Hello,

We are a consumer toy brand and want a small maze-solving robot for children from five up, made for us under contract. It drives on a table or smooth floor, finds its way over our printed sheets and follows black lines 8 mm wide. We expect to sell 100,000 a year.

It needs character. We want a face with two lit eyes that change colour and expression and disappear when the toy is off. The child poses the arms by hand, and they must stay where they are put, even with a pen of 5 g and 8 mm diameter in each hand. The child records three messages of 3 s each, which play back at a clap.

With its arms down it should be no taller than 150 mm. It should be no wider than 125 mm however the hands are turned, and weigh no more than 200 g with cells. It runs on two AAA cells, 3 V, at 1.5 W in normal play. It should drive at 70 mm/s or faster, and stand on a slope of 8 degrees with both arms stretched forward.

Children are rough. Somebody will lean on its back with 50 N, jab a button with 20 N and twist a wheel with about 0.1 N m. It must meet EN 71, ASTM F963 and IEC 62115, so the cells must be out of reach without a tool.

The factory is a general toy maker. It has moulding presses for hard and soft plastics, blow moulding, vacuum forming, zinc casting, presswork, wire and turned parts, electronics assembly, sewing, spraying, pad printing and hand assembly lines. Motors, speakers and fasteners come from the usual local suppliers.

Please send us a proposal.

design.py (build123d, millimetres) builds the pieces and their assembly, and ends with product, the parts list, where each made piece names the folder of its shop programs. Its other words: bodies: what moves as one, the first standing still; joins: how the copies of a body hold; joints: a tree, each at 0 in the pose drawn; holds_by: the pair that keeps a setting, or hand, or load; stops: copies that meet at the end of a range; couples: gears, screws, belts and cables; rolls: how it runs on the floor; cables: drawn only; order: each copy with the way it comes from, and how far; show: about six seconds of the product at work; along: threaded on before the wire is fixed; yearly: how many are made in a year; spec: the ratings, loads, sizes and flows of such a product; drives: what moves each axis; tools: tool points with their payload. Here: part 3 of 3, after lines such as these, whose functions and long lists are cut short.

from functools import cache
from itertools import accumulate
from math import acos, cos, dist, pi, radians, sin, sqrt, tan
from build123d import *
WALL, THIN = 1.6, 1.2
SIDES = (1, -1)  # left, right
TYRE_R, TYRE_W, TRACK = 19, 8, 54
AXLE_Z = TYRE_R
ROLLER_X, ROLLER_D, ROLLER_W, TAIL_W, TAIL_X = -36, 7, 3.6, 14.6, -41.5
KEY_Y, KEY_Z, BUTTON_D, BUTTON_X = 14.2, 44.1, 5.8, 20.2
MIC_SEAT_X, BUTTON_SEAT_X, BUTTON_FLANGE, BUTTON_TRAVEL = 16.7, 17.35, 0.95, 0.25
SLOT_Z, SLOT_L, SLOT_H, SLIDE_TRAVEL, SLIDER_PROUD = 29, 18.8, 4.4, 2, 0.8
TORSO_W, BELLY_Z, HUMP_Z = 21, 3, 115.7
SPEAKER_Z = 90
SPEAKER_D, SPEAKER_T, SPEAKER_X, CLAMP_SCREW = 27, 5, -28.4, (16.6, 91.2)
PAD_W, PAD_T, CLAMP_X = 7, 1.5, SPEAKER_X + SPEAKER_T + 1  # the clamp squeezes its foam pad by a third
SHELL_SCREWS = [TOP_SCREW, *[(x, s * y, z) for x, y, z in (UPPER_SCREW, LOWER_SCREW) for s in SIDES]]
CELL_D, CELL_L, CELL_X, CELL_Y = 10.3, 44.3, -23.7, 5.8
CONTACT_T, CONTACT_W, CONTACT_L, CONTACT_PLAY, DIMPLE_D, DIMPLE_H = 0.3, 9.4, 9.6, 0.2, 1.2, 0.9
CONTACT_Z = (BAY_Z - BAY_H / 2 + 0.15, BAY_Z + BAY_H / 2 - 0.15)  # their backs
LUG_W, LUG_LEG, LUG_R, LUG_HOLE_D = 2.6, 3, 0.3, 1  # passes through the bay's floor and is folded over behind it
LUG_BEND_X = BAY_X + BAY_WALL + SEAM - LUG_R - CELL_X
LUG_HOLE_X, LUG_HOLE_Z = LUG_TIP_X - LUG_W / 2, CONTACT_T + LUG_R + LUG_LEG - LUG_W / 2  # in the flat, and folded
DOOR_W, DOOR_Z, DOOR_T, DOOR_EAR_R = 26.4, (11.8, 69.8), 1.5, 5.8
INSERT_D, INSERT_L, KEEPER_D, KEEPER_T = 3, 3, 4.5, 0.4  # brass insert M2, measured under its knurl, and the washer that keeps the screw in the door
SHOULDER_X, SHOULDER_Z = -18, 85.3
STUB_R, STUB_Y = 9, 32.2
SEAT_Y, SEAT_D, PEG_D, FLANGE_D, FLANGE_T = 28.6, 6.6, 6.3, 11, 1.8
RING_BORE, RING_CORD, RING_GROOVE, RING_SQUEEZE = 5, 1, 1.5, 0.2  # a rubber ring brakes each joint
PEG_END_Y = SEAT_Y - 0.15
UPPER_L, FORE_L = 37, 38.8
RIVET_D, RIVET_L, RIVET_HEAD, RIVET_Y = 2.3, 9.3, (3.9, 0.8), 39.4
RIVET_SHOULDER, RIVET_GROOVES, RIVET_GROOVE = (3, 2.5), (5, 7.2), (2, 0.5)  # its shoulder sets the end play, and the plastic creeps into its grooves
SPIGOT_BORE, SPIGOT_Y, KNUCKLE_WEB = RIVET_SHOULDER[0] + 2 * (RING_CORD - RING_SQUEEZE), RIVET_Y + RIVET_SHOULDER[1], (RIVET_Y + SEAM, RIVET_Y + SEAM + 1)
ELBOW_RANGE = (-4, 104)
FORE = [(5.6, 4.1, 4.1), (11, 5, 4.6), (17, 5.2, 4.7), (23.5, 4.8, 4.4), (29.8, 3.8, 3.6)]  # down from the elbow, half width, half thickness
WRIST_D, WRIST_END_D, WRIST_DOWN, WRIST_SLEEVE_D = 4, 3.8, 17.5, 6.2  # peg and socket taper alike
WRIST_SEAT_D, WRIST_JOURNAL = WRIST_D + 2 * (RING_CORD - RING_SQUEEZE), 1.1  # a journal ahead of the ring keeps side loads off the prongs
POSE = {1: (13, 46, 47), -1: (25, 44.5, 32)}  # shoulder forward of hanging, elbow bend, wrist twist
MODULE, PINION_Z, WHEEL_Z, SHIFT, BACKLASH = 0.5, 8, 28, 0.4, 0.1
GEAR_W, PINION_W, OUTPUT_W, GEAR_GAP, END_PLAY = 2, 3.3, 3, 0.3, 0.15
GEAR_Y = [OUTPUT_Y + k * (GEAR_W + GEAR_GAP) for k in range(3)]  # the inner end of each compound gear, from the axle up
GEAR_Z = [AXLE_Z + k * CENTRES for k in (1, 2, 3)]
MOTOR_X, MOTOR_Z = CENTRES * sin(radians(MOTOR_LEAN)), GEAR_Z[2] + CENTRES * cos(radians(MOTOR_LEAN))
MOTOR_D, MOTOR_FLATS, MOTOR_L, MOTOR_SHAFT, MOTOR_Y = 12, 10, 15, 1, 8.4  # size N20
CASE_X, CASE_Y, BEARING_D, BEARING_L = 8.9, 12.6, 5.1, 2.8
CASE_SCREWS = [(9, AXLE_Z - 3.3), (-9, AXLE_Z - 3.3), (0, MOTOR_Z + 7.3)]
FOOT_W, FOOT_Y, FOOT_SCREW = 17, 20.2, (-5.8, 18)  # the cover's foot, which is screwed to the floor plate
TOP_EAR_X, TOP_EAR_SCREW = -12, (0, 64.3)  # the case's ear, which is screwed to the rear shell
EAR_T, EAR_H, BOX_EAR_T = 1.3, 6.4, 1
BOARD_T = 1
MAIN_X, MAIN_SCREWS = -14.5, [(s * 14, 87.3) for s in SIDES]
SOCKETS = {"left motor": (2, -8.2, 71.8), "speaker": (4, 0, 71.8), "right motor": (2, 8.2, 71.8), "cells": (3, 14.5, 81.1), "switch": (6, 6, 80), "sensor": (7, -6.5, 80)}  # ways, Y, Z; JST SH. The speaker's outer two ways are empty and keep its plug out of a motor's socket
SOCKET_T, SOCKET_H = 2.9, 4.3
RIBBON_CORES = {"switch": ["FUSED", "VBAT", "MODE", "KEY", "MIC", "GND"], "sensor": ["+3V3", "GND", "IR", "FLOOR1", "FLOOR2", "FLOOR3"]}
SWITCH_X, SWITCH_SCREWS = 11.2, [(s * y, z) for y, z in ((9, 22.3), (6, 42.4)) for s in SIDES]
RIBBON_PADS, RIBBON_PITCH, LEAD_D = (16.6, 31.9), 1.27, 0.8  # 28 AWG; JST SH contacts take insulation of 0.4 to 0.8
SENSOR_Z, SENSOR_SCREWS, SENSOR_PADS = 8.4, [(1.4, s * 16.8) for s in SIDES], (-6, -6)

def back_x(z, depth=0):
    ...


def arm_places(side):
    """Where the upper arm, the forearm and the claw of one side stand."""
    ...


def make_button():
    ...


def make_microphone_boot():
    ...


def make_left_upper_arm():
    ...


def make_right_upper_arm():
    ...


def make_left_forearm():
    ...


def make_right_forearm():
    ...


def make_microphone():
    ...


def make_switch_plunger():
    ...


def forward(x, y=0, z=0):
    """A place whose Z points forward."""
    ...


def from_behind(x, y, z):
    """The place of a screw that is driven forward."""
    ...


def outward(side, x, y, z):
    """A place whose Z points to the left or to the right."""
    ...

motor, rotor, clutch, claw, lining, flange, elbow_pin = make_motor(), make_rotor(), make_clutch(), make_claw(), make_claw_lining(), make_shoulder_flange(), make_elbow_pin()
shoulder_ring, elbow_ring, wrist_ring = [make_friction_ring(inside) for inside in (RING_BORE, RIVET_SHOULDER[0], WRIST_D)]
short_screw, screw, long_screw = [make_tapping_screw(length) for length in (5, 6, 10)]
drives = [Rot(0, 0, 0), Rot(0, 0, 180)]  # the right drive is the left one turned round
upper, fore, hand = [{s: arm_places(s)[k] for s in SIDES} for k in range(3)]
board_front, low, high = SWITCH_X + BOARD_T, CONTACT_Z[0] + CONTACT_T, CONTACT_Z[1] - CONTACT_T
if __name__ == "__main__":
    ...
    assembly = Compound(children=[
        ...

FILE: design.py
        forward(board_front, KEY_Y, KEY_Z) * make_switch_plunger(),  # Switch plunger-1
        Pos(0, KEY_Y, KEY_Z) * make_button(),  # Button-1
        forward(board_front, -KEY_Y, KEY_Z) * make_microphone(),  # Microphone-1
        forward(board_front, -KEY_Y, KEY_Z) * make_microphone_boot(),  # Microphone boot-1
        upper[1] * make_left_upper_arm(),  # Left upper arm-1
        upper[-1] * make_right_upper_arm(),  # Right upper arm-1
        *[upper[s] * outward(s, 0, PEG_END_Y + RING_GROOVE / 2, 0) * shoulder_ring for s in SIDES],  # Shoulder ring
        *[upper[s] * outward(s, 0, PEG_END_Y - FLANGE_T, 0) * flange for s in SIDES],  # Shoulder flange
        fore[1] * make_left_forearm(),  # Left forearm-1
        fore[-1] * make_right_forearm(),  # Right forearm-1
        *[fore[s] * outward(-s, 0, -RIVET_Y, 0) * elbow_pin for s in SIDES],  # Elbow pin
        *[fore[s] * outward(s, 0, (KNUCKLE_WEB[1] + SPIGOT_Y) / 2, 0) * elbow_ring for s in SIDES],  # Elbow ring
        *[hand[s] * claw for s in SIDES],  # Claw
        *[hand[s] * lining for s in SIDES],  # Claw lining
        *[hand[s] * Pos(0, 0, FORE_L - FORE[-1][0] + WRIST_JOURNAL + RING_GROOVE / 2) * wrist_ring for s in SIDES],  # Wrist ring
        *[upper[s] * outward(-s, 0, FLANGE_T - PEG_END_Y, 0) * screw for s in SIDES],  # Screw
        *[d * outward(1, x, CASE_Y + THIN, z) * screw for d in drives for x, z in CASE_SCREWS],  # Screw
        *[forward(CLAMP_X + WALL, s * CLAMP_SCREW[0], CLAMP_SCREW[1]) * screw for s in SIDES],  # Screw
        *[forward(MAIN_X + BOARD_T + BOX_EAR_T, *at) * screw for at in MAIN_SCREWS],  # Screw
        *[from_behind(*at) * screw for at in SHELL_SCREWS[:3]],  # Screw
        *[Pos(FOOT_SCREW[0], s * FOOT_SCREW[1], AXLE_Z + THIN / 2) * screw for s in SIDES],  # Screw
        forward(TOP_EAR_X + EAR_T, *TOP_EAR_SCREW) * screw,  # Screw
        *[from_behind(*at) * long_screw for at in SHELL_SCREWS[3:]],  # Long screw
        *[Pos(*at, SENSOR_Z + BOARD_T) * short_screw for at in SENSOR_SCREWS],  # Short screw
        *[from_behind(SWITCH_X, *at) * short_screw for at in SWITCH_SCREWS],  # Short screw
    ])

AHEAD, BEHIND, UP, DOWN, ACROSS = (1, 0, 0), (-1, 0, 0), (0, 0, 1), (0, 0, -1), (0, 1, 0)
HANDS = [(1, 1, "left"), (2, -1, "right")]  # copy number, side, name
STAGES = ("third gear", "second gear", "first gear")
RATIO = WHEEL_Z / PINION_Z


def made(name, material, finish, **more):
    return {name: {"folder": name.lower().replace(" ", "_"), "material": material, "finish": finish, **more}}


def copies(name, first, last):
    return [f"{name}-{k}" for k in range(first, last + 1)]


def put(names, way=None, travel=None, **more):
    return {"put": [names] if isinstance(names, str) else names, **({"from": way, "travel": travel} if way else {}), **more}


def lead(colour, *points):
    return {"d": LEAD_D, "finish": f"{colour} plastic", "through": [["body", at, way] for at, way in points]}


def plug_end(name, offset=0):
    _, y, z = SOCKETS[name]
    return (MAIN_X + BOARD_T + SOCKET_H + 1.7, y + offset, z), BEHIND


def lug_end(side, way):
    return (CELL_X + LUG_BEND_X + LUG_R + CONTACT_T, side * CELL_Y, CONTACT_Z[1] - LUG_HOLE_Z), way


def ribbon(name, *points):
    """Six cores side by side from their pads to the first ways of a plug; points: place, direction, and the step from core to core."""
    empty = SOCKETS[name][0] - len(RIBBON_CORES[name])
    cores = [[(tuple(Vector(at) + Vector(step) * (k - 2.5)), way) for at, way, step in (*points, (*plug_end(name, empty / 2), ACROSS))] for k in range(6)]
    return [lead("grey", *core) for core in cores]

def arm_steps(n, s, side):
    upper, fore, out = f"{side.title()} upper arm-1", f"{side.title()} forearm-1", (0, s, 0)
    along = tuple(arm_places(s)[2].position - (arm_places(s)[2] * Pos(0, 0, 1)).position)
    across = tuple((arm_places(s)[2] * Pos(0, s, 0)).position - arm_places(s)[2].position)
    return [put(upper), put(f"Shoulder ring-{n}", (0, -s, 0), 5), put(f"Shoulder flange-{n}", (0, -s, 0), 5), put(f"Screw-{n}", (0, -s, 0), 8),
            put(f"Elbow ring-{n}", out, 8), put(fore, out, 8), put(f"Elbow pin-{n}", (0, -s, 0), 12), put(f"Wrist ring-{n}", along, 5), put(f"Claw-{n}", along, 18), put(f"Claw lining-{n}", across, 14)]


def side_joints(n, s, side):
    upper, fore, hand = arm_places(s)
    shoulder, elbow, _ = POSE[s]
    hinge = lambda name, on, moves, at, axis, **more: {"name": f"{side} {name}", "type": "hinge", "on": on, "moves": f"{side} {moves}", "at": at, "axis": axis, **more}
    return [hinge("wheel", "body", "wheel", (0, s * TRACK / 2, AXLE_Z), ACROSS),
            *[hinge(stage, "body", stage, (0, s * (y + PINION_W), z), ACROSS) for stage, y, z in zip(STAGES, GEAR_Y, GEAR_Z)],
            hinge("rotor", "body", "rotor", (s * MOTOR_X, 0, MOTOR_Z), ACROSS),
            hinge("shoulder", "body", "upper arm", (SHOULDER_X, s * (SEAT_Y + STUB_Y) / 2, SHOULDER_Z), (0, -1, 0), holds_by=[f"Shoulder ring-{n}", "Rear shell-1"]),
            hinge("elbow", f"{side} upper arm", "forearm", tuple((fore * Pos(0, s * (RIVET_Y + 3), 0)).position), (0, -1, 0), range=[a - elbow for a in ELBOW_RANGE], holds_by=[f"Elbow ring-{n}", f"{side.title()} upper arm-1"]),
            hinge("wrist", f"{side} forearm", "claw", tuple((hand * Pos(0, 0, FORE_L - WRIST_DOWN - 6)).position), tuple((hand * Pos(0, 0, 1)).position - hand.position), holds_by=[f"Wrist ring-{n}", f"{side.title()} forearm-1"])]


def gear_train(n, side):
    joints = [f"{side} {name}" for name in ("wheel", *STAGES, "rotor")]
    gears = [f"Output gear-{n}", *copies("Compound gear", 3 * n - 2, 3 * n), f"Motor pinion-{n}"]
    return [{"follows": joints[k + 1], "drive": joints[k], "ratio": -RATIO, "between": [gears[k + 1], gears[k]]} for k in range(4)]


MOTOR_LEADS = (("orange", 1), ("blue", -1))
PLUGGED = (("Lead", 2, 2), ("Speaker", 4, 1), ("Supply", 3, 1), ("Ribbon", 6, 1), ("Sensor", 7, 1))  # name, ways, count
OPTOS = copies("Infrared lamp", 1, 3) + copies("Phototransistor", 1, 3)
WHITE, BLACK, NATURAL = "#f4f5f7 plastic", "black plastic", "#ecebe0 plastic"
MOTOR = "brushed DC motor FF-N20 3 V 0.3 W, 7500 rpm, stall 0.35 A, with knurled shaft"
SLIDE_SWITCH, PUSH_SWITCH = "slide switch 2P3T 30 V 1 A with detents, 13 x 5.4", "tactile push switch PTS647, surface mount, 4.5 x 4.5 x 7, 12 V 50 mA, with its return dome"

product = {
    "name": "Maze-solving toy robot",
    "yearly": 100000,
    "pieces": {
        **{k: v for name in ("Rear shell", "Face frame", "Apron", "Floor plate", "Battery door", "Light box", "Slider", "Button", "Speaker clamp", "Left upper arm", "Right upper arm", "Left forearm", "Right forearm") for k, v in made(name, "ABS", WHITE).items()},
        **{k: v for name in ("Dot mask", "Sensor shroud", "Claw") for k, v in made(name, "ABS", BLACK).items()},
        **{k: v for name in ("Gear case", "Gear cover", "Hub") for k, v in made(name, "ABS", "#dfe3d9 plastic").items()},
        **{k: v for name in ("Motor pinion", "Compound gear", "Output gear", "Clutch", "Roller", "Shoulder flange") for k, v in made(name, "acetal (POM)", NATURAL).items()},
        **{k: v for name in ("Wheel shaft", "Gear pin", "Roller pin", "Elbow pin") for k, v in made(name, "cold-heading steel C10C", "nickel").items()},
        **{k: v for name in ("Cell contact", "Link contact") for k, v in made(name, "brass C260", "nickel", set=True).items()},
        **{k: v for name in ("Main board", "Switch board", "Sensor board") for k, v in made(name, "FR4", "#1f6b3a plastic").items()},
        **made("Visor", "PC", "#77757f clear"),
        **made("Tail weight", "mild steel S235", "zinc steel"),
        **made("Speaker pad", "foam", "black foam"),
        **made("Claw lining", "foam", "black foam"),
        **made("Diffuser", "PET", "white plastic"),
        **made("Tyre", "TPE", "black rubber"),
        **made("Microphone boot", "silicone", "black rubber"),
        **made("Cell spring", "spring steel", "nickel"),
        "Motor": {"bought": MOTOR, "material": "steel", "finish": "zinc steel", "grams": 3.8},
        "Motor rotor": {"bought": MOTOR, "material": "steel", "finish": "steel", "grams": 1.4},
        "Speaker": {"bought": "speaker 27 mm 8 ohm 0.25 W", "material": "steel", "finish": "dark grey plastic", "grams": 4.5},
        "Microphone": {"bought": "electret microphone 6 x 2.7, 3 V 0.5 mA, with pins", "material": "aluminium", "finish": "aluminium", "grams": 0.2},
        "Infrared lamp": {"bought": "infrared LED VSML3710, PLCC-2, 940 nm 20 mA, half angle 60 degrees", "material": "PC", "finish": "white plastic", "grams": 0.035},
        "Phototransistor": {"bought": "phototransistor SFH 320 FA, PLCC-2, half angle 60 degrees", "material": "PC", "finish": BLACK, "grams": 0.035},
        "Slide switch": {"bought": SLIDE_SWITCH, "material": "steel", "finish": "zinc steel", "grams": 0.6},
        "Switch lever": {"bought": SLIDE_SWITCH, "material": "PA6", "finish": BLACK, "grams": 0.1},
        "Push switch": {"bought": PUSH_SWITCH, "material": "PA6", "finish": "dark grey plastic", "grams": 0.2},
        "Switch plunger": {"bought": PUSH_SWITCH, "material": "PA6", "finish": BLACK, "grams": 0.05},
        **{f"{kind} {part}": {"bought": f"{part} JST SH {ways}-way 1 A", "material": "PA6", "finish": NATURAL, "grams": 0.02 * (ways + 1)} for kind, ways, _ in PLUGGED for part in ("socket", "plug")},
        "Cell": {"bought": "CELL AAA", "grams": 11.5},
        **{f"{joint} ring": {"bought": f"ORING {inside}x{RING_CORD}"} for joint, inside in (("Shoulder", RING_BORE), ("Elbow", RIVET_SHOULDER[0]), ("Wrist", WRIST_D))},
        "Short screw": {"bought": "TAPPING 2x5"},
        "Screw": {"bought": "TAPPING 2x6"},
        "Long screw": {"bought": "TAPPING 2x10"},
        "Door screw": {"bought": "ISO7045 M2x6"},
        "Door insert": {"bought": f"INSERT M2x{INSERT_L}"},
        "Retaining washer": {"bought": f"screw retaining washer M2, {KEEPER_D} x {KEEPER_T}", "material": "PA6", "finish": NATURAL, "grams": 0.01},
    },
    "bodies": {
        "body": ["Rear shell-1"],
        "roller": ["Roller-1"],
        "slider": ["Slider-1", "Switch lever-1"],
        "button": ["Button-1", "Switch plunger-1"],
        **{f"{side} {name}": parts for n, _, side in HANDS for name, parts in [
            ("wheel", [f"Hub-{n}", f"Tyre-{n}", f"Wheel shaft-{n}", f"Clutch-{n}", f"Output gear-{n}"]),
            *[(stage, [f"Compound gear-{3 * n - 2 + k}"]) for k, stage in enumerate(STAGES)],
            ("rotor", [f"Motor rotor-{n}", f"Motor pinion-{n}"]),
            ("upper arm", [f"{side.title()} upper arm-1", f"Shoulder ring-{n}", f"Shoulder flange-{n}", f"Screw-{n}"]),
            ("forearm", [f"{side.title()} forearm-1", f"Elbow pin-{n}", f"Elbow ring-{n}"]),
            ("claw", [f"Claw-{n}", f"Claw lining-{n}", f"Wrist ring-{n}"])]},
    },
    "joins": [
        ["Visor-1", "Face frame-1", "snap"], ["Roller pin-1", "Floor plate-1", "press"],
        ["Door insert-1", "Rear shell-1", "press"],  # it is melted in with a hot tip
        *[[contact, "Rear shell-1", "stake"] for contact in ("Cell contact-1", "Cell contact-2", "Link contact-1")],  # by their folded lugs
        *[["Speaker pad-1", part, "glue"] for part in ("Speaker-1", "Speaker clamp-1")],  # the pad is adhesive on both faces
        ["Cell spring-1", "Cell contact-1", "solder"], ["Cell spring-2", "Link contact-1", "solder"],
        *[[pin, "Gear case-1", "press"] for pin in copies("Gear pin", 1, 3)],
        *[[part, "Switch board-1", "solder"] for part in ("Slide switch-1", "Push switch-1", "Microphone-1")],
        *[[part, "Sensor board-1", "solder"] for part in OPTOS],
        ["Microphone boot-1", "Microphone-1", "press"],  # stretched over it
        *[[f"Tyre-{n}", f"Hub-{n}", "snap"] for n, _, _ in HANDS],  # stretched over the hub's keyed bead
        *[join for kind, _, count in PLUGGED for k in range(1, count + 1) for join in ([f"{kind} socket-{k}", "Main board-1", "solder"], [f"{kind} plug-{k}", f"{kind} socket-{k}", "press"])],
        *[join for n, _, side in HANDS for join in (
            [f"Motor pinion-{n}", f"Motor rotor-{n}", "press"], [f"Clutch-{n}", f"Wheel shaft-{n}", "press"], [f"Hub-{n}", f"Wheel shaft-{n}", "press"],
            [f"Elbow pin-{n}", f"{side.title()} forearm-1", "press"], [f"Claw-{n}", f"{side.title()} forearm-1", "snap"], [f"Claw lining-{n}", f"Claw-{n}", "glue"])],
    ],
    "joints": [
        *[joint for hand in HANDS for joint in side_joints(*hand)],
        {"name": "roller", "type": "hinge", "on": "body", "moves": "roller", "at": (ROLLER_X, 0, ROLLER_D / 2), "axis": ACROSS},
        {"name": "mode", "type": "slide", "on": "body", "moves": "slider", "at": (SWITCH_X + BOARD_T + 2, 0, SLOT_Z), "axis": ACROSS, "range": [-SLIDE_TRAVEL, SLIDE_TRAVEL], "holds_by": ["Switch lever-1", "Slide switch-1"]},
        {"name": "start", "type": "slide", "on": "body", "moves": "button", "at": (BUTTON_SEAT_X, KEY_Y, KEY_Z), "axis": BEHIND, "range": [0, BUTTON_TRAVEL]},
    ],
    "stops": [
        *[{"joint": f"{side} elbow", "at": a - POSE[s][1], "between": [f"{side.title()} forearm-1", f"{side.title()} upper arm-1"]} for _, s, side in HANDS for a in ELBOW_RANGE],
    ],
    "couples": [couple for n, _, side in HANDS for couple in gear_train(n, side)],
    # The motor gives 0.2 mN m at 6000 rpm and 1 mN m stalled; 150:1 at 65% makes that 19 and 97 mN m, and 40 rpm or 80 mm/s. A tyre slips at 8 mN m,
    # the clutch at 40. The controller ramps each start, stop and reversal at 0.5 m/s2, half of what would lift the tail with both claws loaded
    "drives": [{"joint": f"{side} wheel", "by": [f"Motor-{n}", f"Motor rotor-{n}"], "rated": 0.019, "peak": 0.04, "speed": 240} for n, _, side in HANDS],
    "tools": [{"on": f"Claw-{n}", "at": tuple(arm_places(s)[2].position), "payload_kg": 0.005} for n, s, _ in HANDS],
    "rolls": {"along": AHEAD, "wheels": [["left wheel", "Tyre-1"], ["right wheel", "Tyre-2"], ["roller", "Roller-1"]]},
    # Rails: VBAT, 3 V and 0.85 A at most, from the two cells by the red and black leads to the main board, through its resettable fuse, down the switch
    # ribbon to the slide switch (whose middle place stops everything) and up again; +3V3, 0.08 A, stepped up from it on the main board.
    # Motors (0.35 A stalled): a bridge of four 4 A transistors each on VBAT, by their own leads. Speaker: PAM8302 amplifier on VBAT, by its leads.
    # Microphone (on a filtered branch of +3V3), button and mode pole: inputs of the controller, by the switch ribbon. Three infrared pairs: +3V3, one output and three
    # analogue inputs, by the sensor ribbon. Eye lamps: a matrix on the main board, on +3V3. No lead enters an arm.
    "cables": [
        lead("red", lug_end(-1, (0.5, 0.6, -1)), ((-15.4, 1, 58.6), ACROSS), ((-13.5, 11.3, 62.5), (0.8, 0.5, 0.6)), ((-3.6, 12.3, 69), (0.8, 0.1, 1)), ((-1.8, 13.4, 76), (0, 0.3, 1)), plug_end("cells", 1)),
        lead("black", lug_end(1, (1, 0.6, 0.3)), ((-11, 9, 64.8), (1, 0.4, 0.5)), ((-3.6, 11.1, 69), (0.8, 0.1, 1)), ((-1.8, 12, 76), (0, 0.2, 1)), plug_end("cells", -1)),
        *[lead(colour, ((MOTOR_X + 1.6 * k, MOTOR_Y - MOTOR_L - 1.6, MOTOR_Z + 4.2), UP), ((MOTOR_X + k - 2.5, -9.8 - 0.5 * k, 66.5), (-1, -0.2, 1)), plug_end("left motor", -0.5 * k)) for colour, k in MOTOR_LEADS],
        *[lead(colour, ((1.6 * k - MOTOR_X, MOTOR_L - MOTOR_Y + 1.6, MOTOR_Z + 4.2), UP), ((1.3 * k - MOTOR_X + 0.5, 8.4, 61.5), (0.4, 0, 1)), ((0.5 * k - 1.8, 8.2 + 0.5 * k, 67.4), UP), plug_end("right motor", 0.5 * k)) for colour, k in MOTOR_LEADS],
        *[lead("yellow", ((SPEAKER_X + 3.1, 2 * k, SPEAKER_Z - 9.5), AHEAD), ((-20.5, 3 + 1.2 * k, 74), DOWN), ((-14, 4.4 + 0.5 * k, 67.1), AHEAD), ((-6, 3.6 + 0.5 * k, 64.2), (1, -0.2, 0)), ((-2, 1.6 + 0.5 * k, 67.8), (0, -0.4, 1)), plug_end("speaker", 0.5 * k)) for k in SIDES],
        *ribbon("switch", ((SWITCH_X, *RIBBON_PADS), BEHIND, (0, 0, RIBBON_PITCH)), ((1, 17, 43), UP, AHEAD), ((1.5, 17.3, 59), UP, AHEAD), ((3, 10, 71), (0, -0.5, 1), (0.6, 0.7, 0.35))),
        *ribbon("sensor", ((*SENSOR_PADS, SENSOR_Z + BOARD_T + 0.5), BEHIND, (0, RIBBON_PITCH, 0)), ((-14.3, SENSOR_PADS[1], 17), UP, ACROSS), ((-14.3, SENSOR_PADS[1], 58), UP, ACROSS),
                ((-8, SENSOR_PADS[1], 64.6), AHEAD, ACROSS), ((1.5, -5, 72), UP, ACROSS)),
    ],
    "order": [
        *[step for n, s, side in HANDS for step in (
            {"group": f"{side} motor", "steps": [put([f"Motor-{n}", f"Motor rotor-{n}"]), put(f"Motor pinion-{n}", (0, s, 0), 5)]},
            {"group": f"{side} axle", "steps": [put(f"Wheel shaft-{n}"), put(f"Output gear-{n}", (0, s, 0), 28), put(f"Clutch-{n}", (0, s, 0), 28)]},
            {"group": f"{side} wheel", "steps": [put(f"Hub-{n}"), put(f"Tyre-{n}", (0, s, 0), 14)]},
            {"group": f"{side} arm", "steps": arm_steps(n, s, side)})],
        {"group": "drive", "steps": [
            put("Gear case-1"), put(copies("Gear pin", 1, 3), ACROSS, 30), *[put(f"@{side} motor", (0, -s, 0), 28) for _, s, side in HANDS],
            *[step for n, s, side in HANDS for step in (
                put(f"@{side} axle", (0, s, 0), 16), *[put(gear, (0, s, 0), 14) for gear in copies("Compound gear", 3 * n - 2, 3 * n)],
                put(f"Gear cover-{n}", (0, s, 0), 28), put(copies("Screw", 3 * n, 3 * n + 2), (0, s, 0), 8))]]},
        {"group": "sensor board", "steps": [put("Sensor board-1"), put(OPTOS, DOWN, 8)]},
        {"group": "chassis", "steps": [
            put("Floor plate-1"), put("Roller-1", UP, 10), put("Roller pin-1", ACROSS, 16), put("Sensor shroud-1", UP, 42), put("@sensor board", UP, 42), put(copies("Short screw", 1, 2), UP, 42),
            put("@drive", UP, 35), put(copies("Screw", 16, 17), UP, 45), *[put(f"@{side} wheel", (0, s, 0), 12) for _, s, side in HANDS]]},
        {"group": "main board", "steps": [put("Main board-1"), put([name for kind, _, count in PLUGGED for name in copies(f"{kind} socket", 1, count)], AHEAD, 5)]},
        {"group": "switch board", "steps": [put("Switch board-1"), put(["Slide switch-1", "Switch lever-1"], AHEAD, 5), put(["Push switch-1", "Switch plunger-1"], AHEAD, 5), put("Microphone-1", AHEAD, 5), put("Microphone boot-1", AHEAD, 5)]},
        {"group": "front", "steps": [
            put("Face frame-1"), put("Apron-1", BEHIND, 30), put("Slider-1", BEHIND, 40), put("Button-1", BEHIND, 40), put("@switch board", BEHIND, 40), put(copies("Short screw", 3, 6), BEHIND, 10)]},
        {"group": "top contact", "steps": [put("Cell contact-1"), put("Cell spring-1", DOWN, 5)]},
        {"group": "link contact", "steps": [put("Link contact-1"), put("Cell spring-2", UP, 5)]},
        put("Rear shell-1"), put("@top contact", BEHIND, 25), put("Cell contact-2", BEHIND, 25), put("@link contact", BEHIND, 35), put("Door insert-1", AHEAD, 50), put("Tail weight-1", AHEAD, 50),
        put("Speaker-1", AHEAD, 50), put("Speaker pad-1", AHEAD, 50), put("Speaker clamp-1", AHEAD, 50), put(copies("Screw", 9, 10), AHEAD, 50),
        put("@chassis", AHEAD, 65), put("Screw-18", AHEAD, 35), put("@main board", AHEAD, 35), put("Light box-1", AHEAD, 35), put(copies("Screw", 11, 12), AHEAD, 35),
        put([*copies("Lead plug", 1, 2), "Speaker plug-1", "Supply plug-1", "Sensor plug-1"], AHEAD, 30),
        put("@left arm", AHEAD, 45), put("@right arm", AHEAD, 45), put("@front", AHEAD, 70), put(copies("Screw", 13, 15) + copies("Long screw", 1, 2), BEHIND, 45),
        # The front's own ribbon is plugged through the window in the pan, which mask and visor then close
        put("Ribbon plug-1", AHEAD, 30), put("Diffuser-1", AHEAD, 20), put("Dot mask-1", AHEAD, 20), put("Visor-1", AHEAD, 20),
        put(copies("Cell", 1, 2), BEHIND, 35), put("Retaining washer-1", BEHIND, 10),
        put("Battery door-1", path=[(0.4, 0, 1.7), (-20, 0, 0)], turn={"at": (back_x(DOOR_Z[0]), 0, DOOR_Z[0]), "axis": ACROSS, "angle": -12}), put("Door screw-1", BEHIND, 10),
    ],
    "show": [
        {"move": {"mode": SLIDE_TRAVEL}, "seconds": 0.4}, {"light": True, "seconds": 0.3}, {"move": {"start": BUTTON_TRAVEL}, "seconds": 0.2}, {"move": {"start": 0}, "seconds": 0.2},
        {"move": {"roll": 120}, "seconds": 1.5, "steady": True}, {"move": {"roll": 80}, "seconds": 0.6},
        {"move": {"left shoulder": 157, "right shoulder": 145, "left elbow": -42, "right elbow": -42, "left wrist": 43, "right wrist": 58}, "seconds": 1.3},
        {"move": {"left shoulder": -3, "right shoulder": -15, "left elbow": 43, "right elbow": 43, "left wrist": -137, "right wrist": -122}, "seconds": 1.2},
        {"move": {"roll": 160}, "seconds": 1, "steady": True},
    ],
    "spec": {"grams": 155, "size": [None, None, 135], "volts": 3, "watts": 1.5,
             "loads": [{"on": "Rear shell-1", "newtons": 50, "way": DOWN, "at": (-25, 0, HUMP_Z)}, {"on": "Button-1", "newtons": 20, "way": BEHIND}, {"joint": "left wheel", "newton_metres": 0.097}]},
}
